We keep getting asked by panel builders for a plug-in relay, and I'd like us to make our own, about 300,000 a year. It takes 110 V AC, 50 or 60 Hz, and switches three separate changeover circuits, each 10 A at 250 V AC. Loads are lamps, solenoids and contactor coils. It may stay energised for hours in a 40 °C panel with all three circuits loaded. It mustn't buzz, and it must still pull in when the supply sags to 80%. Keep the coil under 3 VA.

It goes into the 11-pin sockets already out there (IEC 60067 submagnal). Pins are 2.29 to 2.44 mm across, stand out 10.85 to 11.35 mm and are evenly spaced on a 19.05 mm circle. The centre post is 7.75 to 8.05 mm across at the root and 13.97 to 14.48 mm long. Its key is 2.3 mm wide at the root, 1.2 high and 12.7 long, midway between pins 1 and 11. Coil on 2 and 10; commons 1, 6, 11; normally closed 4, 5, 8; normally open 3, 7, 9. Sockets sit at 40 mm centres both ways with 60 mm free above them, so stay inside that. Only the socket's springs hold it, so no more than 90 g. People push it in and pull it out by the housing, say 60 N either way.

A fitter has to see from the front whether the contacts have really thrown, and be able to throw them by hand with the coil dead. That mustn't happen by accident when he plugs the relay in, and a 50 N shove mustn't wreck it. Parts and labour should come to about 5 dollars. We have an ordinary electromechanical shop: turning, die casting, cold heading, presswork, moulding, winding, springs, grinding, welding and soldering. Plating, heat treatment and catalogue parts come from outside.

The designer's answer:

**What the socket settles**

The plug face is given, so I start there. Eleven pins on a 19.05 mm circle lie 5.37 mm apart. I take 2.36 mm pins standing out 11 mm, and a post 7.95 mm across and 14.2 mm long. The pins are bought: hollow, deep-drawn brass tubes with a bead that seats outside and a rim that I flare inside. A wire threaded down the tube is soldered at the tip, so no terminal is needed inside.

Above the socket I have 40 x 40 x 60 mm. I set the cover at 36 mm square, which leaves 4 mm between neighbours.

**Which way the coil lies**

One coil has to throw three circuits. A plunger carrying bridging contacts breaks each circuit twice, so it needs twelve fixed contacts where single blades need six. Silver contacts are among the dearest parts, and the 5 dollars decide against it. I take a hinged armature carrying three blades.

The coil could stand along the plug axis with the armature on top. That fits in 60 mm, but the pole is then about 20 mm above the floor that carries the terminals, and six fixed conductors have to run down past the coil with insulation of their own. I lay the coil crosswise instead. The armature rocks at the far end and the blades reach back toward the plug. The fixed contacts then sit 4.1 mm in front of a moulded deck, on short flat brass terminals. Only the three moving commons need long flexible leads.

**The contacts set the forces**

The blades stand at 10 mm pitch, with 2 mm barriers between them. The armature swings 3 degrees, and the contacts are 25.3 mm from its edge, so they travel 25.3 x sin 3° = 1.32 mm. I divide that into 0.15 mm of blade bend at rest, a 0.87 mm gap and 0.3 mm of overtravel.

A phosphor bronze blade 5.6 x 0.3 mm, free for about 15.4 mm, has a stiffness of 3EI/L³ = 1.14 N/mm. It presses with 0.17 N at rest and 0.34 N pulled in. The overtravel also wipes the faces.

The return spring holds the closed contacts. In 0.4 mm stainless wire with 14 coils it has a rate of about 0.73 N/mm. Stretched from 12.7 to 17.9 mm it pulls 3.8 N at 3.3 mm, or 12.6 N mm, and three blades at 0.17 N balance that. Pulled in, spring and blades ask for about 13 + 3 x 0.34 x 25.3 = 39 N mm.

**Iron, copper and a quiet hold**

At 110 V the 3 VA limit allows 27 mA, which calls for many turns of fine wire. The winding is 8,800 turns of 0.075 mm wire in a space 14.3 mm high and 5 mm deep. With a mean turn of 44.6 mm that is 393 m, or 1,530 ohms. Ignoring resistance and leakage, the flux at 110 V 50 Hz is 110 / (4.44 x 50 x 8,800) = 56 µWb.

The narrowest working section of the armature is 15.6 x 2 mm, so the flux density can't exceed 1.8 T. Resistance and leakage should bring it to about 1.4 T, below the 1.6 T or so at which low-carbon steel begins to saturate. A third millimetre of iron would add about 10 g and take the relay past its 90 g, so 2 mm stays. Yoke and armature are DC01 strip and the core is C10C wire, all annealed. Pure iron would be magnetically better, but the cost aim rules it out.

AC flux passes through zero twice a cycle. A rectifier and DC coil would cure the buzz, but need diodes and somewhere to mount them. One stamped copper ring round three quarters of the pole face does the job for less: its delayed flux keeps some pull on the armature. Pole face and yoke edge are ground, because the armature has to seat almost without a gap.

**Seen and worked from the front**

A lamp would show coil voltage, not whether the contacts have thrown. So a nylon lever, driven by lugs on the blade carrier, moves a flag behind a window. Its arm is 29.3 mm against 9.4 mm at the lugs, which turns 0.82 mm into about 2.6 mm. Play in the drive lets the flag lie up to 0.5 mm higher or lower, depending on how the relay hangs. Pulled in, a flag 2.3 mm high therefore always covers the same 2.3 - 2 x 0.5 = 1.3 mm, and the window is 1 mm high. On a vertical panel with the key down, a window of 1.7 mm would stay about 0.2 mm open above the flag, and a fitter who misread it might touch a live circuit. The flag is orange, to stand out in so small a window.

For working by hand, a button pushes a nose on the carrier above the rocking edge. It lies 0.2 mm below the top plate, so a palm doesn't reach it but a pen does. The armature seats after 0.72 mm, at about 9 N. The button's own stop comes 0.4 mm later, to allow for play and tolerances.

**Making 300,000**

The plastic pieces, apart from film and tape, are injection moulded. Base, deck, carrier and clamp are glass-filled flame-retardant PBT, the bobbin is glass-filled flame-retardant PET, and cover and top plate are polycarbonate. This asks for draft, straight pulls and slides only where the cover's windows, the bobbin's winding space and pegs, or the flag lever's eyes and slots need them.

Yoke, blades, terminals and tags are stamped, with webs kept to about the strip thickness or more. The core is cold headed. Contact rivets, wire, tape and pins are bought. Nothing is screwed: pieces are riveted, staked, pressed, snapped or soldered. All six terminals are one part, and so are the three blades.

**Going together**

The bobbin is wound and taped, and the core is riveted through it to the yoke with the ring staked in. Terminals, tags and magnet go into the deck. The armature, with carrier, blades, clamp and leads, passes its blade tips between the fixed contacts and drops over the yoke's horns, and the spring is hooked on. Gap and overtravel are set by bending blades and closed terminals, pull-in by bending the spring's anchor. Then the flag lever springs onto its pegs. The wires are threaded through the pins, the deck is pressed into the base, and the tips are soldered. Button and top plate are already on the cover, which snaps on last.

**Where it stands against the brief**

- Socket fit: met. Pins 2.36 x 11 mm (allowed 2.29 to 2.44 x 10.85 to 11.35), post 7.95 x 14.2 mm (7.75 to 8.05 x 13.97 to 14.48), key and circuit as given. The standard pitch leaves only 2.5 mm between pin beads.
- Space: met. 36 x 36 mm, and 53.2 mm high including the pin beads.
- Mass: not shown. Pieces and wires add up to roughly 86 g of the 90 allowed, not the 80 I aimed at, and the solder in the pins and behind the deck comes on top. Samples must be weighed, and the cover's walls thinned if they run over.
- Coil under 3 VA: to be tested. I expect about 1.8 and rate it at 2.2 at most.
- Pull-in at 88 V: to be tested. I estimate 80 V at 60 Hz, the worse frequency, and 83 V with a hot coil.
- No buzz: to be tested. At 88 V 60 Hz I estimate a least hold of 50 N mm against 39 if the armature seats within 0.02 mm, but only 34 at 0.03 mm. Flatness decides it, so the grinding must hold that seat to 0.02 mm.
- 10 A on three poles at 40 °C: to be tested. The winding may come near 130 °C, the limit of plain polyester tape and a nylon bobbin, for hours with nobody by. So the bobbin is glass-filled PET, and tape and film are polyester faced with fleece. All are of class F, good for 155 °C as the wire is, which makes them somewhat dearer. Switching 10 A at 250 V, and the insulation between circuits, need tests too. So do the inrush of lamps and the arcs of solenoids and contactor coils: if the AgNi10 faces weld, they must become silver tin oxide.
- 60 N on the housing: to be tested. The catches' backs slope 15 degrees to take up end play, so a pull also tries to spread the cover.
- Seeing the state: met at nominal sizes, seen straight on. The flag moves 2.6 mm where its weight takes up the drive's play, but about 1.5 mm where it doesn't. Either way it covers the whole window when pulled in, with at least 0.1 mm to spare above and below, and at rest it stays at least 0.4 mm clear. Tolerances may use up that 0.1 mm and leave a sliver open, so samples must confirm it. The flag lies 1.7 mm behind the top plate: from 20 degrees below, with the key down, one looks 0.45 mm higher there, and over half of what shows of the window seems open. A fitter must look at it squarely, or he may take a thrown relay for one at rest. That hazard stays open: the play in the lever's eyes and slots must be cut until the flag covers the window from there too.
- Throwing by hand: met at nominal sizes. Play and tolerances may use most of the 0.4 mm in hand, so samples must confirm it.
- No accidental operation: met for a flat palm: even if it reached the button, 60 N spread over the 34.2 mm square plate would put only about 0.3 N on it, and its spring holds 1.5 N. A thumb pressed hard right on the button is to be tested; if it throws the contacts, the button must sit deeper.
- 50 N on the button: to be tested. Nearly all of it reaches the yoke before the stop helps. I estimate 124 MPa at the core's shoulder against a yield of 140.
- Cost: not costed; parts and labour must be priced against the 5 dollars before release. Single-break contacts, the crosswise coil, plain steel, the copper ring and screwless joints serve it. Grinding, setting by hand and class F insulation work against it.

design.py (build123d, millimetres) builds the pieces and their assembly, and ends with product, the parts list, where each made piece names the folder of its shop programs. Its other words: bodies: what moves as one, the first standing still; joins: how the copies of a body hold; joints: a tree, each at 0 in the pose drawn; stops: copies that meet at the end of a range; followers: pushed along until they touch; springs: their two ends; cables: drawn only; order: each copy with the way it comes from, and how far; show: about six seconds of the product at work; stands: false if it is held, hung or bolted down; mounted: what a wall, door or bench holds; set: formed after fitting; pushed: stays until it is moved on; part_of: the larger machine; in_place: wound, tied or threaded where it sits; limbs: a latch, tab or flap that bends as part of its piece; yearly: how many are made in a year; spec: the ratings, loads, sizes and flows of such a product; turn: leaves its place by turning. Part 1 of 2:

FILE: design.py
"""Plug-in relay: 11 round pins, three changeover contacts of 10 A, coil for 110 V AC, 50/60 Hz."""
from math import cos, prod, radians, sin, tan

from build123d import *


DRAFT = 0.6
PLAY = 0.2  # running fits of mouldings
SLIP = 0.1  # pegs, rivets and shanks in their holes
STAKE_L, STAKE_W = 0.6, 0.4  # lugs spread behind the deck
GRIP, CRUSH_D = 0.08, 0.8  # press fits in mouldings, and the crush ribs in the deck's slots

# Cover and top plate; lengths count from the cover's mouth
SIDE, BAND_L, BODY, COVER_L, WALL, CORNER_R = 36, 14.3, 35.2, 49.5, 1.2, 0.8
LEDGE_W, LEDGE_T = 1.8, 0.5
WINDOW_W, WINDOW_AT, WINDOW_L = 7, 3, 2.7
PLATE, PLATE_T = 34.2, 1.2
PLATE_PEG_D, PLATE_PEG_Y, PLATE_HEAD_D, PLATE_HEAD_H = 1.3, 14, 2, 0.7
BUTTON_PEG_AT = 5  # a further peg on each side of the test button holds the plate down against its spring
SIGHT_W, SIGHT_H, SIGHT_Z = 2.8, 1, 29.7  # window for the flag, which covers it whichever way the lever's play lies
KEEPER_Y, KEEPER_W, KEEPER_T, KEEPER_L, KEEPER_GAP = -6.1, 1.6, 2, 6.3, 0.5
INDEX_W, INDEX_H = 4, 1  # a tongue of the base in a notch of the cover, which fits one way round only
AXIS_Z = SIDE / 2

# Plug face: the 11-pin submagnal base of IEC 60067, key midway between pins 1 and 11
PINS, PIN_CIRCLE, PIN_D, PIN_L, PIN_TIP_R = 11, 19.05, 2.36, 11, 0.8
POST_D, POST_L, KEY_W, KEY_H, KEY_L = 7.95, 14.2, 2.3, 1.2, 12.7
PIN_T, PIN_MOUTH, FLARE_R, COLLAR_D, COLLAR_T = 0.3, 1.3, 0.2, 2.85, 0.5

# Base
BASE, BASE_H, RIM, DISC_D, DISC_T = 33.3, 4, 2, 32, 2
BASE_FLOOR, PIN_FLOOR, WELL_D, POST_BORE = 1.6, 2.4, 25, 4.8
BLOCK, BLOCK_H, PAD_W, PAD_H, PAD_Z = 4.4, 7.2, 4, 5.2, 11
LUG_W, LUG_H, LUG_SLOPE, CATCH, CATCH_LAND, CATCH_SLOPE = 9.6, 6.4, 58, 0.85, 0.6, 15
CATCH_AT = WINDOW_AT + 0.15  # the catches' sloping backs draw the cover's ledges down on the deck

# Deck
DECK, DECK_AT, DECK_T = 33.1, 9.6, 3.5
NOTCH_W, NOTCH_D, NOTCH_SLOPE = 11.4, 3, 46
LEG, LEG_Y, LEG_Z, LEG_TAPER = 3.2, 14, 10.4, 6
SPIGOT_D, SPIGOT_L = 1.3, 2  # on each leg, pressed into a hexagonal hole in the base
RIB_T, RIB_H, BARRIER_T, BARRIER_H, BARRIER_L = 1.6, 2.5, 2, 5.5, 8.5
PASSAGE_Y, PASSAGE_W, PASSAGE_H = 11, 7, 3.8  # for the leads
POCKET_W, POCKET_H, POCKET_D, POCKET_AT = 22, 7, 1.5, -2.6
DECK_TOP = DECK_AT + DECK_T

# Coil and core
COIL_X, FOOT_Z, COIL_D, COIL_H, FLANGE, FLARE = 29, 4.6, 20.6, 16.3, 1, 12
TAPE, TAPE_PAD_W, TAPE_PAD_T, INSULATOR_T = 0.2, 6, 1.8, 0.25
SHELF_W, BAR_W, BAR_H = 13.5, 3.6, 4.1
WINDING_D, BARREL_D, TENON_W, TENON_H, TENON_HEAD = 19.2, 9.2, 6, 1.6, 0.6
STACK_PIP_D, STACK_PIP_H, STACK_PIP_AT, MOULDED_PIP_D = 1.2, 0.25, 4.4, 0.9  # crushed as the core is riveted
CORE_D, POLE_D, POLE_H, CORE_TAIL_D, CORE_RIVET_D, CORE_RIVET_H = 7, 9.5, 2.1, 4, 5.6, 0.4
FACE_D, FACE_H = 8.2, 0.3  # the ground face stands above the rim that the ring is staked from
RING_AT, RING_W, RING_BAND, RING_T, RING_SLOT, LIP_W = 1.1, 2.3, 1.9, 1.2, 1.7, 0.6  # shades three quarters of the face
WINDING_H = COIL_H - 2 * FLANGE
TAPE_H = COIL_H + STACK_PIP_H + INSULATOR_T  # its upper edge stands round the insulator
SHELF = DECK_TOP + RIB_H - COIL_X

# Yoke, armature and return spring
IRON, IRON_W, BEND_R, K_FACTOR, FOOT_L = 2, 20, 1.2, 0.38, 2.5
PIVOT_X, SWING = 42.5, 3  # the armature rocks on the yoke's outer edge
TONGUE_W, TONGUE_OUT, SHOULDER_W, FOOT_TAPER_L, HORN_W, HORN_H = 10, 2, 13, 4.5, 2, 1.1
ARMATURE_L, ARMATURE_CORNER, EAR_L, TAIL_W, TAIL_L, WAIST = 19, 3, 2.1, 3, 4.5, 2
ANCHOR_Z, ANCHOR_L = 11.2, 3.7
SPRING_AT, SPRING_D, SPRING_WIRE, SPRING_COILS, SPRING_FREE = 3.3, 3.2, 0.4, 14, 12.7  # wound open, without initial tension: pulls 3.8 N
YOKE_H = COIL_H + STACK_PIP_H + INSULATOR_T + POLE_H  # pole and yoke edge are ground, and rest on one flat anvil as the core is riveted
POLE_Z = FOOT_Z + YOKE_H
BACK = PIVOT_X - COIL_X
ANCHOR_ROOT = ANCHOR_Z - FOOT_Z - IRON - BEND_R
BEND_ALLOWANCE = radians(90) * (BEND_R + K_FACTOR * IRON)
ANCHOR_AT = SPRING_AT - (POLE_Z - ANCHOR_Z) * tan(radians(SWING))
HOOK_OVER = IRON + 0.9  # each hook drops into a waist, on the armature's tail and on the anchor
SPRING_L = (POLE_Z - ANCHOR_Z - SPRING_AT * sin(radians(SWING))) / cos(radians(SWING)) + 2 * HOOK_OVER

# Carrier and clamp; places count from the pivot
CARRIER_W, CARRIER_L, CARRIER_BACK, CARRIER_T = 26.6, 17.5, 1.7, 1.5
SEAT_AT, SEAT_L, SEAT_Z, CLAMP_L, CLAMP_T = -6.2, 8, 5, 7.8, 1.6
SKIRT_L, SKIRT_T, SKIRT_H, BOSS_AT, BOSS_L, BOSS_T = 5.8, 2.3, 3.2, -2.6, 1.9, 1
DRIVER_AT, DRIVER_D, DRIVER_L = -15.7, 1.2, 1.4
STUD_D, STUD_HEAD_D, STUD_HEAD_H, PEG_D, PEG_H, PEG_PITCH = 2, 3.2, 0.6, 1.5, 0.8, 4
NOSE_W, NOSE_L, NOSE_Z = 2.6, 1.1, 7
HOOD_W, HOOD_L, HOOD_Z, HOOD_T = 4.8, 5.2, 3.2, 0.8

# Contacts: the stroke of 1.32 unbends the blade (0.17 N at rest), crosses the gap and bends it 0.3 the other way (0.34 N).
# Overtravel and gap are set from above, by bending each blade and its closed terminal, before the flag lever goes on.
PITCH, CONTACT_X, GAP, PRELOAD = 10, 17.2, 0.87, 0.15
BLADE_W, BLADE_T, BLADE_TIP, BLADE_TAIL_W, BLADE_TAIL_L, KINK_AT, KINK_R = 5.6, 0.3, 2.5, 4, 4, -11, 2
MOVING_D, MOVING_H, MOVING_SHANK = 3.6, 0.8, 1.6
FIXED_D, FIXED_H, FIXED_SHANK, FIXED_TAIL_D, FIXED_TAIL_H, CROWN = 4, 1.3, 1.8, 2.3, 1, 0.4
STRIP_T, TERMINAL_W, TERMINAL_L, CORNER = 0.6, 6.5, 6.9, 1
TAG_W, TAG_L, TAG_Y, TAG_Z = 4.4, 2.3, 9.3, 10
SHANK_W, TAG_SHANK_W, SHANK_L, EYE_AT, EYE_D, LEAD_AT, LEAD_HOLE = 4.4, 3, 6, -4.7, 1.1, 2.8, 1.4
SOLDER_AT, SOLDER_D, SOLDER_H, TAG_SOLDER_D = 2.1, 3.6, 1.1, 2.2
POLES = (PITCH, 0, -PITCH)

# Flag lever, from its fulcrum, and test button
FULCRUM_X, FULCRUM_Z, FULCRUM_D, EYE_R = 17.5, 22.8, 2.2, 1.9
LEVER_W, LEVER_INSIDE, LEVER_T, LEVER_H, BRIDGE_AT, BRIDGE_L = 29.4, 27.4, 0.8, 10.7, 6.5, 6.8
CHEEK_KNEE, CHEEK_SHOULDER, CHEEK_HEEL, SLOT_L = (4.6, 0.7), 8, 1.3, 4.6
PIP_AT, PIP_D, PIP_H = (3.4, 3.3), 1.8, 0.4
FINGER_Y, FINGER_W, FLAG_L, FLAG_SWING = -7, 8, 29.3, 5  # the flag moves 2.6, or 1.5 where its weight takes up no play; the nylon has room to swell toward the cover's end
FLAG_Y, FLAG_W, FLAG_H, FLAG_T = -9.4, 3.2, 2.3, 0.6  # passes the cover's keeper by 0.9, more than the side play of lever and cover
BUTTON_D, BUTTON_SUNK, BUTTON_RIM_D, BUTTON_RIM_T, STEM_D, BUTTON_Z = 2.6, 0.2, 3.6, 0.8, 1.8, 29.9
BUTTON_IDLE, BUTTON_OVER = 0.3, 0.4  # travel before it meets the nose, and on to its own stop for the pivot's play and the tolerances
BUTTON_SPRING_D, BUTTON_WIRE, BUTTON_COILS, BUTTON_SPRING_L, BUTTON_FREE = 2.6, 0.3, 3.5, 3.2, 4.1  # presses with 1.5 N
SLEEVE_D, SLEEVE_BORE, SLEEVE_FLOOR, SLEEVE_TAPER = 5.8, 2.9, 1, 5
SLEEVE_L = BUTTON_RIM_T + BUTTON_SPRING_L + SLEEVE_FLOOR
BAR_L = LEVER_INSIDE - PLAY
BUTTON_STROKE = BUTTON_IDLE + NOSE_Z * tan(radians(SWING)) + (NOSE_Z - IRON) * tan(radians(DRAFT))

PLUG = Plane.YZ.location * Pos(0, AXIS_Z)
MAGNET = Pos(COIL_X, 0, FOOT_Z)
ARM = Pos(PIVOT_X, 0, POLE_Z) * Rot(0, SWING, 0)
SPRING = ARM * Pos(SPRING_AT, 0, HOOK_OVER - SPRING_L) * Rot(0, 0, 90)
BUTTON = Pos(PITCH / 2, BUTTON_Z - AXIS_Z, COVER_L)
PLATE_PEGS = [place for s in (1, -1) for place in (Pos(s * PLATE_PEG_Y, 0), Pos(PITCH / 2 + s * BUTTON_PEG_AT, BUTTON_Z - AXIS_Z))]
BUTTON_SPRING = PLUG * BUTTON * Pos(0, 0, SLEEVE_FLOOR - SLEEVE_L)
KINK, DRIVER, NOSE = [(ARM * Pos(x, 0, z)).position for x, z in ((KINK_AT, SEAT_Z), (DRIVER_AT, IRON), (NOSE_L, NOSE_Z))]
BLADE_Z, BLADE_L = KINK.Z + BLADE_T / 2, KINK.X - CONTACT_X
REACH = BLADE_T / 2 + MOVING_H + FIXED_H + STRIP_T / 2
CLOSED_Z, OPEN_Z = BLADE_Z + REACH, BLADE_Z - REACH - GAP  # middles of the normally closed and normally open terminals
UP = (Align.CENTER, Align.CENTER, Align.MIN)
DOWN = (Align.CENTER, Align.CENTER, Align.MAX)

# Stampings: the corners (x, y, radius) on one side of the axis, and the holes (x, y, diameter)
TERMINAL = [(-SHANK_L, SHANK_W / 2 - PLAY, 0.3), (-DECK_T, SHANK_W / 2, 0), (0, SHANK_W / 2, 0), (0, TERMINAL_W / 2, 0.3),
            (TERMINAL_L - CORNER, TERMINAL_W / 2, 0.3), (TERMINAL_L, TERMINAL_W / 2 - CORNER, 0.3)]
TERMINAL_HOLES = [(CONTACT_X - DECK_TOP, 0, FIXED_SHANK + SLIP), (EYE_AT, 0, EYE_D)]
TAG = [(-SHANK_L, TAG_SHANK_W / 2 - PLAY, 0.3), (-DECK_T, TAG_SHANK_W / 2, 0), (0, TAG_SHANK_W / 2, 0),
       (0, TAG_W / 2, 0.3), (TAG_L, TAG_W / 2, 0.5)]
TAG_HOLES = [(TAG_L / 2, 0, EYE_D), (EYE_AT, 0, EYE_D)]
EDGE, NECK = IRON_W / 2, IRON_W / 2 - HORN_W - PLAY
ARMATURE = [(-ARMATURE_L, EDGE - ARMATURE_CORNER, 1), (ARMATURE_CORNER - ARMATURE_L, EDGE, 1), (-IRON - PLAY, EDGE, 0.3),
            (-IRON - PLAY, NECK, 0.1), (SLIP, NECK, 0.1), (SLIP, EDGE, 0.3), (EAR_L, EDGE, 0.8), (EAR_L, TAIL_W / 2, 0.8),
            (SPRING_AT, WAIST / 2, 0.8), (TAIL_L, TAIL_W / 2, 0.3)]
ARMATURE_HOLES = [(SEAT_AT, y, STUD_D + 2 * SLIP) for y in (PITCH / 2, -PITCH / 2)]
FOOT = [(DECK_AT - TONGUE_OUT - COIL_X, TONGUE_W / 2, 0.8), (DECK_TOP - COIL_X, TONGUE_W / 2, 0), (DECK_TOP - COIL_X, SHOULDER_W / 2, 0.5),
        (-FOOT_L - FOOT_TAPER_L, SHOULDER_W / 2, 1), (-FOOT_L, EDGE, 1), (BACK - IRON - BEND_R, EDGE, 0)]
FOOT_HOLES = [(0, 0, CORE_TAIL_D + 2 * SLIP)]
UPRIGHT = [(BEND_R, EDGE, 0), (YOKE_H + HORN_H, EDGE, 0.5), (YOKE_H + HORN_H, EDGE - HORN_W, 0.5), (YOKE_H, EDGE - HORN_W, 0)]
ANCHOR = [(0, TAIL_W / 2, 0), (ANCHOR_AT - BEND_R, WAIST / 2, 0), (ANCHOR_L - BEND_R, TAIL_W / 2, 0)]  # beyond its bend
LANCE = [(ANCHOR_ROOT, TAIL_W / 2, 0), *[(ANCHOR_ROOT + BEND_ALLOWANCE + x, y, r) for x, y, r in ANCHOR]]
BLADE_ROOT = [(0, BLADE_W / 2, 0), (-KINK_AT, BLADE_W / 2, 0.5), (CORNER - KINK_AT, BLADE_TAIL_W / 2, 0.5),
              (BLADE_TAIL_L - KINK_AT, BLADE_TAIL_W / 2, 0.5)]
BLADE_ROOT_HOLES = [*[(SEAT_AT - KINK_AT + s * PEG_PITCH / 2, 0, PEG_D + SLIP) for s in (-1, 1)], (LEAD_AT - KINK_AT, 0, LEAD_HOLE)]
BLADE_END = [(-BLADE_L - BLADE_TIP, BLADE_W / 2 - CORNER, 0.5), (CORNER - BLADE_L - BLADE_TIP, BLADE_W / 2, 0.5), (0, BLADE_W / 2, 0)]
BLADE_END_HOLES = [(-BLADE_L, 0, MOVING_SHANK + SLIP)]


def outline(half):
    """The corners (x, y, radius) of a blank that is symmetric about its x axis."""
    return half + [(x, -y, r) for x, y, r in reversed(half)]


def rounded_face(corners):
    with BuildSketch(mode=Mode.PRIVATE) as face:
        Polygon(*[(x, y) for x, y, _ in corners], align=None)
        for x, y, r in corners:
            if r:
                fillet(face.vertices().sort_by_distance((x, y, 0))[0], r)
    return face.sketch


def blank_face(half):
    return rounded_face(outline(half)[::-1])


def stud_length(head_d, head_h, d):
    """The length of shank that is upset into a head."""
    return head_h * (head_d / d) ** 2


def make_cover():
    inside = BODY - 2 * WALL
    with BuildPart() as cover:
        with BuildSketch():
            RectangleRounded(SIDE, SIDE, CORNER_R)
        extrude(amount=BAND_L, taper=DRAFT)
        with BuildSketch(Plane.XY.offset(BAND_L)):
            RectangleRounded(BODY, BODY, CORNER_R)
        extrude(amount=COVER_L - BAND_L, taper=DRAFT)
        with BuildSketch():
            RectangleRounded(SIDE - 2 * WALL, SIDE - 2 * WALL, CORNER_R / 2)
        extrude(amount=DECK_TOP, taper=DRAFT, mode=Mode.SUBTRACT)
        chamfer(cover.faces().sort_by(Axis.Z)[0].inner_wires()[0].edges(), 0.25)
        with BuildSketch(Plane.XZ.offset(SIDE / 2)):
            Trapezoid(INDEX_W + 2 * PLAY, CATCH_AT + PLAY, 89, align=(Align.CENTER, Align.MIN))
        extrude(amount=-2 * WALL, mode=Mode.SUBTRACT)
        with BuildSketch(Plane.XY.offset(DECK_TOP)):  # the ledges in the corners hold the deck down
            Rectangle(inside, inside - 2 * LEDGE_W)
            Rectangle(inside - 2 * LEDGE_T, inside)
        extrude(amount=COVER_L - WALL - DECK_TOP, taper=DRAFT, mode=Mode.SUBTRACT)
        with Locations((0, 0, WINDOW_AT)):
            Box(2 * SIDE, WINDOW_W, WINDOW_L, align=UP, mode=Mode.SUBTRACT)
        with BuildSketch(Plane.XY.offset(COVER_L)):
            with Locations(*PLATE_PEGS):
                Circle(PLATE_PEG_D / 2 + SLIP)
        extrude(amount=-WALL, mode=Mode.SUBTRACT)
        with BuildSketch(Plane(BUTTON).offset(-WALL)):  # screens the button from the blades; its step is the button's stop
            Circle(SLEEVE_D / 2)
        extrude(amount=WALL - SLEEVE_L, taper=SLEEVE_TAPER)
        for d, depth in ((BUTTON_RIM_D + PLAY, BUTTON_RIM_T + BUTTON_STROKE + BUTTON_OVER), (SLEEVE_BORE, SLEEVE_L - SLEEVE_FLOOR),
                         (STEM_D + PLAY, SLEEVE_L)):
            with BuildSketch(Plane(BUTTON)):
                Circle(d / 2)
            extrude(amount=-depth, taper=DRAFT, mode=Mode.SUBTRACT)
        with BuildSketch(Plane.XY.offset(COVER_L - WALL)):  # keeps the armature on its edge under shock
            with Locations((KEEPER_Y, POLE_Z + IRON + CARRIER_T + KEEPER_GAP - AXIS_Z)):
                Rectangle(KEEPER_W, KEEPER_T, align=(Align.CENTER, Align.MIN))
        extrude(amount=-KEEPER_L, taper=DRAFT)
    return cover.part


def make_top_plate(staked=True):
    with BuildPart() as plate:
        with BuildSketch():
            RectangleRounded(PLATE, PLATE, CORNER_R)
            with Locations((FLAG_Y, SIGHT_Z - AXIS_Z)):
                RectangleRounded(SIGHT_W, SIGHT_H, 0.4, mode=Mode.SUBTRACT)
            with Locations((PITCH / 2, BUTTON_Z - AXIS_Z)):
                Circle((BUTTON_D + 0.3) / 2, mode=Mode.SUBTRACT)
        extrude(amount=PLATE_T)
        fillet(plate.faces().sort_by(Axis.Z)[-1].outer_wire().edges(), 0.3)
        with Locations(*PLATE_PEGS):
            Cylinder(PLATE_PEG_D / 2, WALL + (0 if staked else stud_length(PLATE_HEAD_D, PLATE_HEAD_H, PLATE_PEG_D)), align=DOWN)
            if staked:
                with Locations((0, 0, -WALL)):
                    Cylinder(PLATE_HEAD_D / 2, PLATE_HEAD_H, align=DOWN)
    return plate.part


def pin_place(number):
    """Pins count clockwise from the key, seen from their tips."""
    return Rot(0, 0, (number - 0.5) * 360 / PINS) * Pos(0, -PIN_CIRCLE / 2, -DISC_T)

def make_base():
    corner = BASE - BLOCK - SLIP
    with BuildPart() as base:
        for height in -CATCH_AT, BASE_H - CATCH_AT:
            with BuildSketch(Plane.XY.offset(CATCH_AT)):
                RectangleRounded(BASE, BASE, 0.5)
            extrude(amount=height, taper=DRAFT)
        with BuildSketch(Plane.XY.offset(BASE_H)):
            with GridLocations(corner, corner, 2, 2):
                RectangleRounded(BLOCK, BLOCK, 0.5)
        extrude(amount=BLOCK_H - BASE_H, taper=1)
        fillet(base.edges().group_by(Axis.Z)[-1], 0.4)
        with BuildSketch(Plane.XY.offset(BASE_FLOOR)):
            RectangleRounded(BASE - 2 * RIM, BASE - 2 * RIM, 1)
        extrude(amount=BLOCK_H, taper=-1, mode=Mode.SUBTRACT)
        fillet(base.edges().filter_by_position(Axis.Z, BASE_FLOOR - SLIP, BASE_FLOOR + SLIP).filter_by(Plane.XY), 0.5)
        with BuildSketch(Plane.XY.offset(BASE_FLOOR)):  # pads for the deck's legs
            with GridLocations(corner, 2 * PAD_Z, 2, 2):
                Rectangle(BLOCK, PAD_W)
        extrude(amount=PAD_H - BASE_FLOOR, taper=1)
        with BuildSketch(Plane.XY.offset(PAD_H)):
            with GridLocations(2 * LEG_Y, 2 * LEG_Z, 2, 2):
                RegularPolygon((SPIGOT_D - GRIP) / 2, 6, major_radius=False)
        extrude(amount=-SPIGOT_L - 2 * PLAY, mode=Mode.SUBTRACT)
        with BuildSketch(Plane.XY.offset(CATCH_AT)):
            with Locations((0, -BASE / 2)):
                Rectangle(INDEX_W, 2 * INDEX_H)
        extrude(amount=-CATCH_AT, taper=DRAFT)
        with BuildSketch(Plane.YZ.offset(BASE / 2 - RIM + PLAY / 2)):
            with Locations((0, BASE_H)):
                Trapezoid(LUG_W, LUG_H - BASE_H, LUG_SLOPE, align=(Align.CENTER, Align.MIN))
            fillet(vertices().group_by(Axis.Y)[-1], 0.8)
        lug = extrude(amount=RIM - PLAY)
        with BuildSketch(Plane.XZ):  # catch, with a ramp for the cover
            with Locations((BASE / 2, CATCH_AT)):
                Polygon((-PLAY, -(CATCH + PLAY) * tan(radians(CATCH_SLOPE))), (CATCH, 0), (CATCH, CATCH_LAND),
                        (-PLAY, WINDOW_AT + WINDOW_L - CATCH_AT), align=None)
        catch = extrude(amount=(WINDOW_W - 2 * PLAY) / 2, both=True)
        mirror([lug, catch], Plane.YZ)
        Cylinder(DISC_D / 2, DISC_T, align=DOWN)
        fillet(base.edges().group_by(Axis.Z)[0], 0.5)
        with BuildSketch(Plane.XY.offset(-DISC_T)):
            Circle(POST_D / 2)
        extrude(amount=-POST_L, taper=DRAFT)
        fillet(base.edges().group_by(Axis.Z)[0], 1.2)
        with BuildSketch(Plane.XY.offset(-DISC_T)):
            with Locations((0, -POST_D / 2)):
                RectangleRounded(KEY_W, 2 * KEY_H, 0.6)
        extrude(amount=-KEY_L, taper=DRAFT)
        with Locations((0, 0, PIN_FLOOR - DISC_T)):
            Cylinder(WELL_D / 2, BASE_FLOOR, align=UP, mode=Mode.SUBTRACT)
        fillet(base.edges(Select.LAST).filter_by(GeomType.CIRCLE).sort_by(Axis.Z)[0], 0.5)
        with BuildSketch(Plane.XY.offset(PIN_FLOOR - DISC_T)):
            Circle(POST_BORE / 2)
        extrude(amount=BASE_FLOOR - PIN_FLOOR - POST_L, taper=1, mode=Mode.SUBTRACT)
        with Locations(*[pin_place(n + 1) * Pos(0, 0, PIN_FLOOR) for n in range(PINS)]):
            CounterSinkHole((PIN_D + SLIP) / 2, (PIN_D + SLIP + FLARE_R) / 2, PIN_FLOOR, 90)
    return base.part

def make_pin():
    """Its bead seats on the disc and its rim is flared inside. Flare and round tip lead the wire to the hole that it is soldered in."""
    r, bore, rim = PIN_D / 2, PIN_D / 2 - PIN_T, COLLAR_D / 2
    with BuildPart() as pin:
        with BuildSketch(Plane.XZ):
            add(rounded_face([(0, -PIN_L, 0), (r, -PIN_L, PIN_TIP_R), (r, -COLLAR_T, 0), (rim, -COLLAR_T, FLARE_R), (rim, 0, 0), (r, 0, 0),
                              (r, PIN_FLOOR, FLARE_R), (rim, PIN_FLOOR, 0), (rim, PIN_FLOOR + PIN_T, 0), (bore, PIN_FLOOR + PIN_T, FLARE_R + PIN_T),
                              (bore, PIN_T - PIN_L, PIN_TIP_R - PIN_T), (0, PIN_T - PIN_L, 0)]))
        revolve()
        Hole(PIN_MOUTH / 2)
    return pin.part


def make_deck():
    shanks = [*[(y, z, SHANK_W, STRIP_T) for y in POLES for z in (CLOSED_Z, OPEN_Z)],
              *[(y, TAG_Z, TAG_SHANK_W, STRIP_T) for y in (TAG_Y, -TAG_Y)], (0, FOOT_Z - IRON / 2, TONGUE_W, IRON)]
    with BuildPart() as deck:
        with BuildSketch():
            RectangleRounded(DECK, DECK, 0.6)
            with PolarLocations(DECK / 2, 2):
                Trapezoid(NOTCH_W, NOTCH_D, NOTCH_SLOPE, rotation=90, align=(Align.CENTER, Align.MIN), mode=Mode.SUBTRACT)
            with Locations((0, -DECK / 2)), GridLocations(2 * PASSAGE_Y, 0, 2, 1):
                RectangleRounded(PASSAGE_W, 2 * PASSAGE_H, 1, mode=Mode.SUBTRACT)
        extrude(amount=-DECK_T, taper=DRAFT)
        with BuildSketch(Plane.XY.offset(-DECK_T)):
            with GridLocations(2 * LEG_Y, 2 * LEG_Z, 2, 2):
                RectangleRounded(LEG, LEG, 0.8)
        extrude(amount=PAD_H - DECK_AT, taper=LEG_TAPER)
        fillet(deck.edges().group_by(Axis.Z)[0], 0.3)
        with Locations((0, 0, PAD_H - DECK_TOP)), GridLocations(2 * LEG_Y, 2 * LEG_Z, 2, 2):
            Cylinder(SPIGOT_D / 2, SPIGOT_L, align=DOWN)
        chamfer(deck.edges().group_by(Axis.Z)[0], 0.2)
        with BuildSketch(Plane.XY.offset(-DECK_T)):  # cored out
            with Locations((0, POCKET_AT)):
                RectangleRounded(POCKET_W, POCKET_H, 1)
        extrude(amount=POCKET_D, taper=2, mode=Mode.SUBTRACT)
        with BuildSketch():  # ribs that the bobbin seats on
            with GridLocations(PITCH, 0, 2, 1):
                Rectangle(RIB_T, 2 * (AXIS_Z - FOOT_Z) - PLAY)
        extrude(amount=RIB_H, taper=1)
        with BuildSketch():  # barriers between the poles
            with Locations((0, (CLOSED_Z + OPEN_Z) / 2 - AXIS_Z)), GridLocations(PITCH, 0, 2, 1):
                RectangleRounded(BARRIER_T, BARRIER_L, 0.6)
        extrude(amount=BARRIER_H, taper=2)
        with BuildSketch():  # slots for terminals, tags, yoke and bobbin; four ribs grip each metal shank across its thickness
            for y, z, width, thickness in shanks:
                with Locations((y, z - AXIS_Z)):
                    Rectangle(width + SLIP, thickness + SLIP)
                    with GridLocations(width / 2, thickness - GRIP + CRUSH_D, 2, 2):
                        Circle(CRUSH_D / 2, mode=Mode.SUBTRACT)
            with Locations((0, FOOT_Z + COIL_H - FLANGE + TENON_H / 2 - AXIS_Z)):
                Rectangle(TENON_W + PLAY, TENON_H + PLAY)
        extrude(amount=-DECK_T, mode=Mode.SUBTRACT)
    return deck.part


def flat_piece(half, holes, thickness, stake=None):
    """At stake (x, y) a punch nicks both edges and spreads them into lugs."""
    with BuildPart() as piece:
        with BuildSketch():
            add(blank_face(half))
            for x, y, d in holes:
                with Locations((x, y)):
                    Circle(d / 2, mode=Mode.SUBTRACT)
            if stake:
                x, y = stake
                with Locations((x - STAKE_L / 2, 0)):
                    Rectangle(STAKE_L, 2 * (y + STAKE_W))
                    with Locations((-STAKE_L, y), (-STAKE_L, -y)):
                        Rectangle(STAKE_L, 2 * STAKE_W, mode=Mode.SUBTRACT)
        extrude(amount=thickness)
    return piece.part


def make_terminal(staked=True):
    return flat_piece(TERMINAL, TERMINAL_HOLES, STRIP_T, staked and (-DECK_T, SHANK_W / 2))


def make_coil_tag(staked=True):
    return flat_piece(TAG, TAG_HOLES, STRIP_T, staked and (-DECK_T, TAG_SHANK_W / 2))


def make_armature():
    """Its notches straddle the yoke's horns; the spring hooks into its tail."""
    return flat_piece(ARMATURE, ARMATURE_HOLES, IRON)


def contact_head(d, h):
    with BuildPart(mode=Mode.PRIVATE) as head:
        with BuildSketch(Plane.XZ):
            with BuildLine():
                Polyline((0, h), (0, 0), (d / 2, 0), (d / 2, (1 - CROWN) * h))
                TangentArc((0, h), (d / 2, (1 - CROWN) * h), tangent=(1, 0))
            make_face()
        revolve()
    return head.part


def make_fixed_contact():
    with BuildPart() as contact:
        add(contact_head(FIXED_D, FIXED_H))
        Cylinder(FIXED_SHANK / 2, STRIP_T, align=DOWN)
        with Locations((0, 0, -STRIP_T)):
            Cylinder(FIXED_TAIL_D / 2, FIXED_TAIL_H, align=DOWN)
    return contact.part


def make_moving_contact():
    """Riveting forms the second face from the shank's silver alloy tip."""
    with BuildPart() as contact:
        add(contact_head(MOVING_D, MOVING_H))
        Cylinder(MOVING_SHANK / 2, BLADE_T, align=DOWN)
        with Locations(Pos(0, 0, -BLADE_T) * Rot(180, 0, 0)):
            add(contact_head(MOVING_D, MOVING_H))
    return contact.part


def make_solder(d):
    with BuildPart() as solder:
        with BuildSketch(Plane.XZ):
            Ellipse(d / 2, SOLDER_H)
            Rectangle(d, d, align=Align.MIN, mode=Mode.INTERSECT)
        revolve()
    return solder.part


def make_blade():
    """Drawn as it sits, held against the closed contact by the return spring."""
    with BuildPart() as blade:
        add(flat_piece(BLADE_ROOT, BLADE_ROOT_HOLES, BLADE_T))
        with BuildSketch(Plane.YZ):
            Rectangle(BLADE_W, BLADE_T, align=(Align.CENTER, Align.MIN))
        revolve(axis=Axis((0, 0, -KINK_R), (0, -1, 0)), revolution_arc=SWING)
        with Locations(Pos(0, 0, -KINK_R) * Rot(0, -SWING, 0) * Pos(0, 0, KINK_R)):
            add(flat_piece(BLADE_END, BLADE_END_HOLES, BLADE_T))
    return blade.part


def make_carrier(staked=True):
    stud = 0 if staked else stud_length(STUD_HEAD_D, STUD_HEAD_H, STUD_D)
    stud_top = SEAT_Z + BLADE_T + CLAMP_T - STUD_HEAD_H
    with BuildPart() as carrier:
        with BuildSketch(Plane.XY.offset(IRON)):
            with Locations(((CARRIER_BACK - CARRIER_L) / 2, 0)):
                RectangleRounded(CARRIER_L + CARRIER_BACK, CARRIER_W, 0.4)
        extrude(amount=CARRIER_T)
        with BuildSketch(Plane.XY.offset(IRON + CARRIER_T)):
            with Locations((SEAT_AT, 0)):
                RectangleRounded(SEAT_L, CARRIER_W, 0.4)
        extrude(amount=SEAT_Z - IRON - CARRIER_T, taper=1)
        with BuildSketch(Plane.XY.offset(IRON)):  # skirts that screen the iron from the leads
            with Locations((CARRIER_BACK - SKIRT_L / 2, 0)), GridLocations(0, CARRIER_W - SKIRT_T, 1, 2):
                RectangleRounded(SKIRT_L, SKIRT_T, 0.4)
        extrude(amount=-SKIRT_H, taper=1)
        for height, taper in (CARRIER_T, 1), (-BOSS_L, 10):
            with BuildSketch(Plane.XY.offset(IRON)):
                with Locations((BOSS_AT, 0)), GridLocations(0, CARRIER_W, 1, 2):
                    Rectangle(BOSS_L, 2 * BOSS_T)
            extrude(amount=height, taper=taper)
        with BuildSketch(Plane.XY.offset(IRON)):  # nose for the test button
            with Locations((0, PITCH / 2)):
                Rectangle(2 * NOSE_L, NOSE_W)
        extrude(amount=NOSE_Z - IRON, taper=DRAFT)
        with BuildSketch(Plane.XY.offset(HOOD_Z)):  # hood between the spring and the middle blade's tail
            RectangleRounded(HOOD_L, HOOD_W, 0.6, align=(Align.MIN, Align.CENTER))
        extrude(amount=HOOD_T, taper=1)
        with Locations((DRIVER_AT, 0, IRON)), GridLocations(0, CARRIER_W, 1, 2):  # drivers for the flag lever
            Cylinder(DRIVER_D / 2, 2 * DRIVER_L, rotation=(90, 0, 0))
        with Locations((SEAT_AT, 0, SEAT_Z)), GridLocations(PEG_PITCH, PITCH, 2, len(POLES)):
            Cylinder(PEG_D / 2, PEG_H, align=UP)
        with Locations((SEAT_AT, 0, -stud)), GridLocations(0, PITCH, 1, 2):
            Cylinder(STUD_D / 2, stud_top + 2 * stud, align=UP)
            if staked:
                with Locations((0, 0, -STUD_HEAD_H), (0, 0, stud_top)):
                    Cylinder(STUD_HEAD_D / 2, STUD_HEAD_H, align=UP)
    return carrier.part


def make_clamp():
    with BuildPart() as clamp:
        with BuildSketch():
            RectangleRounded(CLAMP_L, CARRIER_W, 0.4)
        extrude(amount=CLAMP_T, taper=1)
        fillet(clamp.edges().group_by(Axis.Z)[-1], 0.3)
        with GridLocations(PEG_PITCH, PITCH, 2, len(POLES)):
            Cylinder(PEG_D / 2 + SLIP, PEG_H, align=UP, mode=Mode.SUBTRACT)
        with Locations((0, 0, CLAMP_T)), GridLocations(0, PITCH, 1, 2):
            CounterBoreHole(STUD_D / 2 + SLIP, STUD_HEAD_D / 2 + PLAY, STUD_HEAD_H)
    return clamp.part


def make_yoke(staked=True):
    with BuildPart() as yoke:
        with Locations((0, 0, -IRON)):
            add(flat_piece(FOOT, FOOT_HOLES, IRON, staked and (DECK_AT - COIL_X, TONGUE_W / 2)))
        with BuildSketch(Plane.YZ.offset(BACK - IRON - BEND_R)):
            Rectangle(IRON_W, IRON, align=(Align.CENTER, Align.MAX))
        revolve(axis=Axis((BACK - IRON - BEND_R, 0, BEND_R), (0, -1, 0)), revolution_arc=90)
        with BuildSketch(Plane((BACK, 0, 0), x_dir=(0, 0, 1), z_dir=(-1, 0, 0))):
            add(blank_face(UPRIGHT))
            add(blank_face(LANCE), mode=Mode.SUBTRACT)
        extrude(amount=IRON)
        with BuildSketch(Plane.XY.offset(ANCHOR_ROOT)):  # the spring's anchor is lanced out of the upright
            with Locations((BACK - IRON / 2, 0)):
                Rectangle(IRON, TAIL_W)
        revolve(axis=Axis((BACK + BEND_R, 0, ANCHOR_ROOT), (0, 1, 0)), revolution_arc=90)
        with Locations((BACK + BEND_R, 0, ANCHOR_ROOT + BEND_R)):
            add(flat_piece(ANCHOR, [], IRON))
    return yoke.part


def make_core(riveted=True):
    with BuildPart() as core:
        with Locations((0, 0, YOKE_H - POLE_H)):
            Cylinder(POLE_D / 2, POLE_H - FACE_H, align=UP)
            Cylinder(FACE_D / 2, POLE_H, align=UP)
        Cylinder(CORE_D / 2, YOKE_H, align=UP)
        Cylinder(CORE_TAIL_D / 2, IRON + (0 if riveted else stud_length(CORE_RIVET_D, CORE_RIVET_H, CORE_TAIL_D)), align=DOWN)
        if riveted:
            with Locations((0, 0, -IRON)):
                Cylinder(CORE_RIVET_D / 2, CORE_RIVET_H, align=DOWN)
        with Locations((RING_AT, 0, YOKE_H)):
            Box(RING_W + SLIP, POLE_D, RING_SLOT, align=DOWN, mode=Mode.SUBTRACT)
        if riveted:  # four lips staked from the rim over the shading ring; the face isn't touched
            with BuildSketch(Plane.XY.offset(YOKE_H - FACE_H)):
                with Locations((RING_AT, 0)), GridLocations(RING_W, 0, 2, 1):
                    Rectangle(LIP_W, POLE_D)
                Circle(POLE_D / 2, mode=Mode.INTERSECT)
                Circle(FACE_D / 2 + SLIP, mode=Mode.SUBTRACT)
            extrude(amount=FACE_H + RING_T - RING_SLOT)
    return core.part


def make_shading_ring():
    """A shorted turn round the part of the pole that lies furthest from the pivot: it keeps the armature from chattering."""
    with BuildPart() as ring:
        with BuildSketch():
            Circle(POLE_D / 2 + SLIP + RING_BAND)
            with Locations((RING_AT + RING_W / 2, 0)):
                Rectangle(POLE_D, 2 * POLE_D, align=(Align.MIN, Align.CENTER), mode=Mode.SUBTRACT)
            with BuildSketch(mode=Mode.SUBTRACT):
                Circle(POLE_D / 2 + SLIP)
                with Locations((RING_AT - RING_W / 2, 0)):
                    Rectangle(POLE_D, 2 * POLE_D, align=(Align.MIN, Align.CENTER), mode=Mode.SUBTRACT)
        extrude(amount=RING_T)
    return ring.part


def flange_face(extra=0):
    """Round at the yoke, with two corners toward the deck."""
    r, flat = COIL_D / 2 - TAPE + extra, WINDING_D / 2 + extra
    tangent = Vector(0, r).rotate(Axis.Z, FLARE)
    corner = (-flat, tangent.Y - (flat + tangent.X) * tan(radians(FLARE)))
    with BuildSketch(mode=Mode.PRIVATE) as face:
        with BuildLine():
            Polyline(tangent, corner, (corner[0], -corner[1]), (tangent.X, -tangent.Y))
            ThreePointArc((tangent.X, -tangent.Y), (r, 0), tangent)
        make_face()
    return face.sketch

def make_bobbin(staked=True):
    head = TENON_HEAD, TENON_W + 2 * TENON_HEAD, TENON_H + 2 * TENON_HEAD
    with BuildPart() as bobbin:
        with BuildSketch():
            add(flange_face())
            Rectangle(-SHELF, SHELF_W, align=(Align.MAX, Align.CENTER))
        extrude(amount=COIL_H)
        with Locations((SHELF, 0, COIL_H - FLANGE)):
            Box(BAR_W, BAR_L, BAR_H, align=(Align.MIN, Align.CENTER, Align.MIN))
        with Locations((DECK_AT - COIL_X, 0, COIL_H - FLANGE + TENON_H / 2)):  # tenon, hot-staked behind the deck
            Box(DECK_T + RIB_H, TENON_W, TENON_H, align=(Align.MIN, Align.CENTER, Align.CENTER))
            Box(*head if staked else (prod(head) / TENON_W / TENON_H, TENON_W, TENON_H), align=(Align.MAX, Align.CENTER, Align.CENTER))
        with BuildSketch(Plane.XZ):  # room for the winding
            with Locations((0, COIL_H / 2)):
                Rectangle(2 * COIL_D, WINDING_H)
        extrude(amount=BAR_L / 2, both=True, taper=-DRAFT, mode=Mode.SUBTRACT)
        Cylinder(BARREL_D / 2, COIL_H, align=UP)
        with Locations((FULCRUM_X - COIL_X, 0, FULCRUM_Z - FOOT_Z)):
            Cylinder(FULCRUM_D / 2, LEVER_W, rotation=(90, 0, 0))
        chamfer(bobbin.edges().group_by(Axis.Y)[0] + bobbin.edges().group_by(Axis.Y)[-1], 0.25)
        with Locations((0, 0, COIL_H)), PolarLocations(STACK_PIP_AT, 3, 180):  # they take up the tolerances under the core's head
            Cylinder(*(STACK_PIP_D / 2, STACK_PIP_H) if staked else (MOULDED_PIP_D / 2, stud_length(STACK_PIP_D, STACK_PIP_H, MOULDED_PIP_D)), align=UP)
        with BuildSketch():
            Circle((CORE_D + PLAY) / 2)
        extrude(amount=COIL_H, taper=-DRAFT, mode=Mode.SUBTRACT)
    return bobbin.part


def make_winding():
    with BuildPart() as winding:
        Cylinder(WINDING_D / 2, WINDING_H)
        Hole(BARREL_D / 2)
    return winding.part


def make_coil_tape():
    with BuildPart() as tape:  # its turns, and the pad built up from them, are drawn as one solid
        with BuildSketch(Plane.XY.offset(-COIL_H / 2)):
            add(flange_face(TAPE))
            add(flange_face(), mode=Mode.SUBTRACT)
        extrude(amount=TAPE_H)
        with Locations((SHELF, 0)), Locations((0, 0, WINDING_H / 2 + FLANGE), (0, 0, -WINDING_H / 2 - FLANGE)):
            Box(2 * (-SHELF - WINDING_D / 2), COIL_D, 2 * FLANGE, mode=Mode.SUBTRACT)
        with Locations((-WINDING_D / 2, 0)):  # pad over the winding's ends
            Box(TAPE_PAD_T, TAPE_PAD_W, WINDING_H, align=(Align.MAX, Align.CENTER, Align.CENTER))
    return tape.part


def make_insulator():
    with BuildPart() as insulator:
        Cylinder(WINDING_D / 2, INSULATOR_T, align=UP)
        Hole((CORE_D + PLAY) / 2)
    return insulator.part


def make_spring(d=SPRING_D, wire=SPRING_WIRE, length=SPRING_L):
    with BuildPart() as spring:
        Cylinder(d / 2, length, align=UP)
        Hole(d / 2 - wire)
    return spring.part


def make_button_spring():
    return make_spring(BUTTON_SPRING_D, BUTTON_WIRE, BUTTON_SPRING_L)

def make_flag_lever():
    heel = BRIDGE_AT + BRIDGE_L
    with BuildPart() as lever:
        with BuildSketch(Plane.XZ) as cheek:
            Circle(EYE_R)
            Polygon(Vector(EYE_R, 0).rotate(Axis.Z, -60), CHEEK_KNEE, (heel, CHEEK_HEEL), (heel, LEVER_H), (BRIDGE_AT, LEVER_H),
                    (BRIDGE_AT, CHEEK_SHOULDER), Vector(EYE_R, 0).rotate(Axis.Z, 130), align=None)
            fillet(cheek.vertices().sort_by_distance((heel, CHEEK_HEEL, 0))[0], 0.8)
            Circle((FULCRUM_D + PLAY) / 2, mode=Mode.SUBTRACT)
            with Locations((DRIVER.X - FULCRUM_X, DRIVER.Z - FULCRUM_Z)):
                Rectangle(SLOT_L, DRIVER_D + PLAY, mode=Mode.SUBTRACT)
        extrude(amount=LEVER_W / 2, both=True)
        fillet(lever.edges().group_by(Axis.Z)[-1].filter_by(Axis.X), 0.6)
        with BuildSketch(Plane.XY.offset(LEVER_H - LEVER_T)):
            Rectangle(2 * FLAG_L, LEVER_INSIDE)
        extrude(amount=-2 * LEVER_H, taper=-DRAFT, mode=Mode.SUBTRACT)
        with Locations((heel, FINGER_Y, LEVER_H)):
            Box(FLAG_L - heel, FINGER_W, LEVER_T, align=(Align.MIN, Align.CENTER, Align.MAX))
        with Locations((FLAG_L, FLAG_Y, LEVER_H)):
            Box(FLAG_T, FLAG_W, FLAG_H, align=(Align.MAX, Align.CENTER, Align.MAX))
        with BuildSketch(Plane.XZ.offset(LEVER_W / 2)):
            with Locations(PIP_AT):
                Circle(PIP_D / 2)
        pip = extrude(amount=PIP_H, taper=30)
        mirror(pip, Plane.XZ)
        fillet(lever.edges().group_by(Axis.Y)[0] + lever.edges().group_by(Axis.Y)[-1], 0.5)
    return lever.part


def make_test_button():
    """Sunk below the top plate, out of the way of the hand that plugs the relay in; pressed with a pen or a fingernail."""
    with BuildPart() as button:
        Cylinder(BUTTON_D / 2, PLATE_T - BUTTON_SUNK, align=UP)
        fillet(button.edges().group_by(Axis.Z)[-1], 0.3)
        Cylinder(BUTTON_RIM_D / 2, BUTTON_RIM_T, align=DOWN)
        with BuildSketch():
            Circle(STEM_D / 2)
        extrude(amount=NOSE.X + BUTTON_IDLE - COVER_L, taper=DRAFT)
    return button.part


if __name__ == "__main__":
    pin, terminal, tag, blade = make_pin(), make_terminal(), make_coil_tag(), make_blade()
    fixed, moving = make_fixed_contact(), make_moving_contact()
    lead_solder, tag_solder = make_solder(SOLDER_D), make_solder(TAG_SOLDER_D)
    assembly = Compound(children=[
        PLUG * make_base(),  # Base-1
        *[PLUG * pin_place(n + 1) * pin for n in range(PINS)],  # Pin
        PLUG * Pos(0, 0, DECK_TOP) * make_deck(),  # Deck-1
        *[Pos(DECK_TOP, y, z - STRIP_T / 2) * terminal for z in (CLOSED_Z, OPEN_Z) for y in POLES],  # Terminal
        *[Pos(CONTACT_X, y, z) * Rot(turn, 0, 0) * Pos(0, 0, STRIP_T / 2) * fixed
          for z, turn in ((CLOSED_Z, 180), (OPEN_Z, 0)) for y in POLES],  # Fixed contact
        *[Pos(DECK_TOP, y, TAG_Z - STRIP_T / 2) * tag for y in (TAG_Y, -TAG_Y)],  # Coil tag
        MAGNET * make_yoke(),  # Yoke-1
        MAGNET * make_bobbin(),  # Bobbin-1
        MAGNET * Pos(0, 0, COIL_H / 2) * make_winding(),  # Winding-1
        MAGNET * Pos(0, 0, COIL_H / 2) * make_coil_tape(),  # Coil tape-1
        MAGNET * Pos(0, 0, COIL_H + STACK_PIP_H) * make_insulator(),  # Insulator-1
        MAGNET * make_core(),  # Core-1
        Pos(COIL_X, 0, POLE_Z - RING_SLOT) * make_shading_ring(),  # Shading ring-1
        ARM * make_armature(),  # Armature-1
        ARM * make_carrier(),  # Carrier-1
        *[ARM * Pos(KINK_AT, y, SEAT_Z) * blade for y in POLES],  # Blade
        *[Pos(CONTACT_X, y, BLADE_Z + BLADE_T / 2) * moving for y in POLES],  # Moving contact
        ARM * Pos(SEAT_AT, 0, SEAT_Z + BLADE_T) * make_clamp(),  # Clamp-1
        *[ARM * Pos(SOLDER_AT, y, SEAT_Z + BLADE_T) * lead_solder for y in POLES],  # Lead solder
        *[Pos(DECK_TOP + TAG_L / 2, y, TAG_Z + STRIP_T / 2) * tag_solder for y in (TAG_Y, -TAG_Y)],  # Tag solder
        SPRING * make_spring(),  # Spring-1
        Pos(FULCRUM_X, 0, FULCRUM_Z) * make_flag_lever(),  # Flag lever-1
        PLUG * make_cover(),  # Cover-1
        PLUG * Pos(0, 0, COVER_L) * make_top_plate(),  # Top plate-1
        PLUG * BUTTON * make_test_button(),  # Test button-1
        BUTTON_SPRING * make_button_spring(),  # Button spring-1
    ])


def copies(name, count):
    return [f"{name}-{n + 1}" for n in range(count)]


def made(name, material, finish, **more):
    return {name: {"folder": name.lower().replace(" ", "_"), "material": material, "finish": finish, **more}}


def wire(d, finish, points, start="frame"):
    """A wire that runs smoothly through the points."""
    ways = [Vector(b) - Vector(a) for a, b in zip(points[:1] + points[:-1], points[1:] + points[-1:])]
    return {"d": d, "finish": finish, "through": [[start if p is points[0] else "frame", list(p), list(w.normalized())] for p, w in zip(points, ways)]}


def into_pin(number, depth):
    rim = (PLUG * pin_place(number) * Pos(0, 0, PIN_FLOOR + PIN_T)).position
    return [rim + (1.2, 0, 0), rim] + [rim - (depth, 0, 0)] * bool(depth)


def link(number, *points):
    """Tinned copper from an eye behind the deck, soldered in the tip of its pin."""
    return wire(1, "tin", [*points, *into_pin(number, PIN_FLOOR + PIN_L)])


def lead(number, y, *points):
    """Stranded copper of 0.75 mm2 from a blade's tail, round the coil and through the deck to its pin."""
    # Only the insulated length is drawn; the stripped end runs on down the pin and is soldered in its tip
    return wire(2.2, "#b4b6b2 rubber", [(ARM * Pos(LEAD_AT, y, SEAT_Z)).position, *points, *into_pin(number, 0)], "armature")


# Coil on pins 2 and 10; commons 1, 6, 11; normally closed 4, 5, 8; normally open 3, 7, 9
EYE_X = DECK_TOP + EYE_AT
WIRES = [
    lead(6, -BLADE_TAIL_W / 2, (45.7, -3.4, 27.9), (45.8, -3.9, 25.6), (45.5, -6.4, 20.3), (44.2, -11, 16), (40.6, -13.3, 10.5), (34.6, -14.4, 5.6),
         (25.7, -14.4, 3.1), (18, -13.6, 3), (DECK_TOP, -12.8, 3.4), (DECK_AT, -12, 3.6), (6.5, -7.5, 6.8), (6, -2, 13), (4.5, 0, 23)),
    link(5, (EYE_X, 0, CLOSED_Z), (5, 3, 30.5)),
    link(7, (EYE_X, 0, OPEN_Z), (6, -3.6, 25)),
]
for side, common, closed, opened, coil in (1, 1, 4, 3, 2), (-1, 11, 8, 9, 10):
    WIRES += [
        lead(common, side * PITCH, (46.9, side * 11, 20.8), (45.9, side * 12, 12.1), (41, side * 12.3, 5.8), (32.9, side * 12.2, 3.2),
             (22, side * 10.8, 3), (DECK_TOP, side * 9.8, 3.3), (DECK_AT, side * 9, 3.3), (5, side * 4.5, 5.8)),
        link(closed, (EYE_X, side * PITCH, CLOSED_Z), (4.5, side * 9.5, 29), (3, side * 9, 24.5)),
        link(opened, (EYE_X, side * PITCH, OPEN_Z), (7, side * PITCH, 23), (5.3, side * 9.8, 18.5)),
        link(coil, (EYE_X, side * TAG_Y, TAG_Z), (5, side * 8, 11.5)),
        wire(0.5, "tin", [(COIL_X - WINDING_D / 2 + 0.8, side * 3.8, 6), (17, side * 6.5, 9), (14.5, side * 8.6, 12.2),
                          (DECK_TOP + TAG_L / 2, side * TAG_Y, TAG_Z)]),
    ]

OFF_ARM = [sin(radians(SWING)), 0, cos(radians(SWING))]
PBT, GREY, ORANGE = "PBT-GF30 V0", "#c4c4c0 plastic", "#f0581e plastic"
product = {
    "name": "Plug-in relay, 11 pins, three changeover contacts, 110 V AC",
    "yearly": 300000,
    "pieces": {
        **made("Cover", "PC V0", "#463e36 clear plastic"),  # smoked
        **made("Top plate", "PC V0", "#dcdcda plastic", set=True),
        **made("Base", PBT, "#d2d6e6 plastic"),
        "Pin": {"bought": f"tubular base pin {PIN_D} x {PIN_L} (IEC 60067), deep drawn and beaded", "material": "brass C260", "finish": "nickel", "set": True},
        **made("Deck", PBT, GREY),
        **made("Terminal", "brass C260", "brass", set=True),
        "Fixed contact": {"bought": f"bimetal contact rivet {FIXED_D} x {FIXED_H}, shank {FIXED_SHANK}: copper with a face of 0.4 AgNi10",
                          "material": "copper", "finish": "copper", "set": True},
        **made("Coil tag", "brass C260", "tin", set=True),
        **made("Yoke", "steel DC01", "nickel", set=True),
        **made("Bobbin", "PET-GF30 V0", ORANGE, set=True),  # class F, like tape, insulator and wire
        "Winding": {"bought": "enamelled copper wire 0.075 mm, class F, 8800 turns: coil 110 V AC 50/60 Hz 2.2 VA max 1530 ohm",  # wound here
                    "material": "copper", "finish": "copper", "grams": 16},
        "Coil tape": {"bought": f"insulating tape of polyester film and fleece, acrylic adhesive, class F, slit to {TAPE_H:g}", "material": "PET", "finish": ORANGE},
        **made("Insulator", "PET film and fleece, class F", "#8e929a plastic"),
        **made("Core", "cold-heading steel C10C", "nickel", set=True),
        **made("Shading ring", "copper", "copper"),
        **made("Armature", "steel DC01", "nickel"),
        **made("Carrier", PBT, GREY, set=True),
        **made("Blade", "phosphor bronze", "bronze", flexible=True),
        "Moving contact": {"bought": f"trimetal contact rivet {MOVING_D} x {MOVING_H}, shank {MOVING_SHANK}: copper with AgNi10, 0.4 on the head and 1.6 on the tip",
                           "material": "copper", "finish": "silver", "set": True},
        **{name: {"bought": "solder Sn99.3Cu0.7", "material": "tin", "finish": "tin"} for name in ("Lead solder", "Tag solder")},
        **made("Clamp", PBT, GREY),
        **made("Spring", "stainless steel 304", "stainless steel"),
        **made("Flag lever", "PA6 V0", ORANGE, flexible=True),
        **made("Test button", "PA6 V0", ORANGE),
        **made("Button spring", "stainless steel 304", "stainless steel"),
    },
    "bodies": {
        "frame": ["Base-1"],
        "armature": ["Armature-1", "Carrier-1", "Clamp-1", *copies("Blade", 3), *copies("Moving contact", 3), *copies("Lead solder", 3)],
        "flag": ["Flag lever-1"],
        "button": ["Test button-1"],
    },
    "joins": [
        *[[p, "Base-1", "stake"] for p in copies("Pin", PINS)],
        *[[t, "Deck-1", "stake"] for t in copies("Terminal", 6) + copies("Coil tag", 2) + ["Yoke-1", "Bobbin-1"]],
        *[[c, t, "stake"] for c, t in zip(copies("Fixed contact", 6), copies("Terminal", 6))],
        *[[c, b, "stake"] for c, b in zip(copies("Moving contact", 3), copies("Blade", 3))],
        ["Core-1", "Yoke-1", "stake"], ["Core-1", "Shading ring-1", "stake"],
        ["Winding-1", "Bobbin-1", "linked"], ["Coil tape-1", "Bobbin-1", "glue"],
        ["Carrier-1", "Armature-1", "stake"], ["Carrier-1", "Clamp-1", "stake"],
        *[[s, p, "solder"] for s, p in zip(copies("Lead solder", 3) + copies("Tag solder", 2), copies("Blade", 3) + copies("Coil tag", 2))],
        ["Deck-1", "Base-1", "press"], ["Top plate-1", "Cover-1", "stake"], ["Cover-1", "Base-1", "snap"],
    ],
    "joints": [
        {"name": "pull-in", "type": "hinge", "on": "frame", "moves": "armature", "at": [PIVOT_X, 0, POLE_Z], "axis": [0, -1, 0], "range": [0, SWING]},
        {"name": "flag", "type": "hinge", "on": "frame", "moves": "flag", "at": [FULCRUM_X, 0, FULCRUM_Z], "axis": [0, 1, 0], "range": [0, FLAG_SWING]},
        {"name": "test", "type": "slide", "on": "frame", "moves": "button", "at": [COVER_L, PITCH / 2, BUTTON_Z], "axis": [-1, 0, 0],
         "range": [0, BUTTON_STROKE]},
    ],
    # A blade bends along its whole free length, and at rest is already bent the other way by PRELOAD
    "limbs": [{"name": f"blade {n + 1}", "of": f"Blade-{n + 1}", "box": [[-20, -BLADE_W, -2], [0, BLADE_W, 2]], "at": [KINK.X, y, BLADE_Z],
               "axis": [0, 1, 0], "range": [0, 1.9], "with": [f"Moving contact-{n + 1}"]} for n, y in enumerate(POLES)],
    # The pull-in voltage is set by bending the spring's anchor. The armature seats on the pole within 0.02, so that it doesn't buzz.
    # In service the coil pulls the armature in and the button stays out
    "followers": [{"joint": "pull-in", "between": ["Carrier-1", "Test button-1"], "toward": -1},
                  {"joint": "flag", "between": ["Flag lever-1", "Carrier-1"], "pushed": True},
                  *[{"joint": f"blade {n}", "between": [f"Moving contact-{n}", f"Fixed contact-{n + 3}"], "toward": -1} for n in (1, 2, 3)]],
    # All three closed contacts are the rest stop, and the pole also ends the flag's travel
    "stops": [{"joint": "pull-in", "at": 0, "between": ["Moving contact-2", "Fixed contact-2"]},
              {"joint": "pull-in", "at": SWING, "between": ["Armature-1", "Core-1"]},
              {"joint": "test", "at": 0, "between": ["Test button-1", "Top plate-1"]},
              {"joint": "test", "at": BUTTON_STROKE, "between": ["Test button-1", "Cover-1"]}],
    "springs": [{"copy": "Spring-1", "from": ["frame", list(SPRING.position)], "to": ["armature", list((SPRING * Pos(0, 0, SPRING_L)).position)]},
                {"copy": "Button spring-1", "from": ["frame", list(BUTTON_SPRING.position)],
                 "to": ["button", list((BUTTON_SPRING * Pos(0, 0, BUTTON_SPRING_L)).position)]}],
    "cables": WIRES,  # soldered at both ends; the solder behind the deck and in the pins is left out
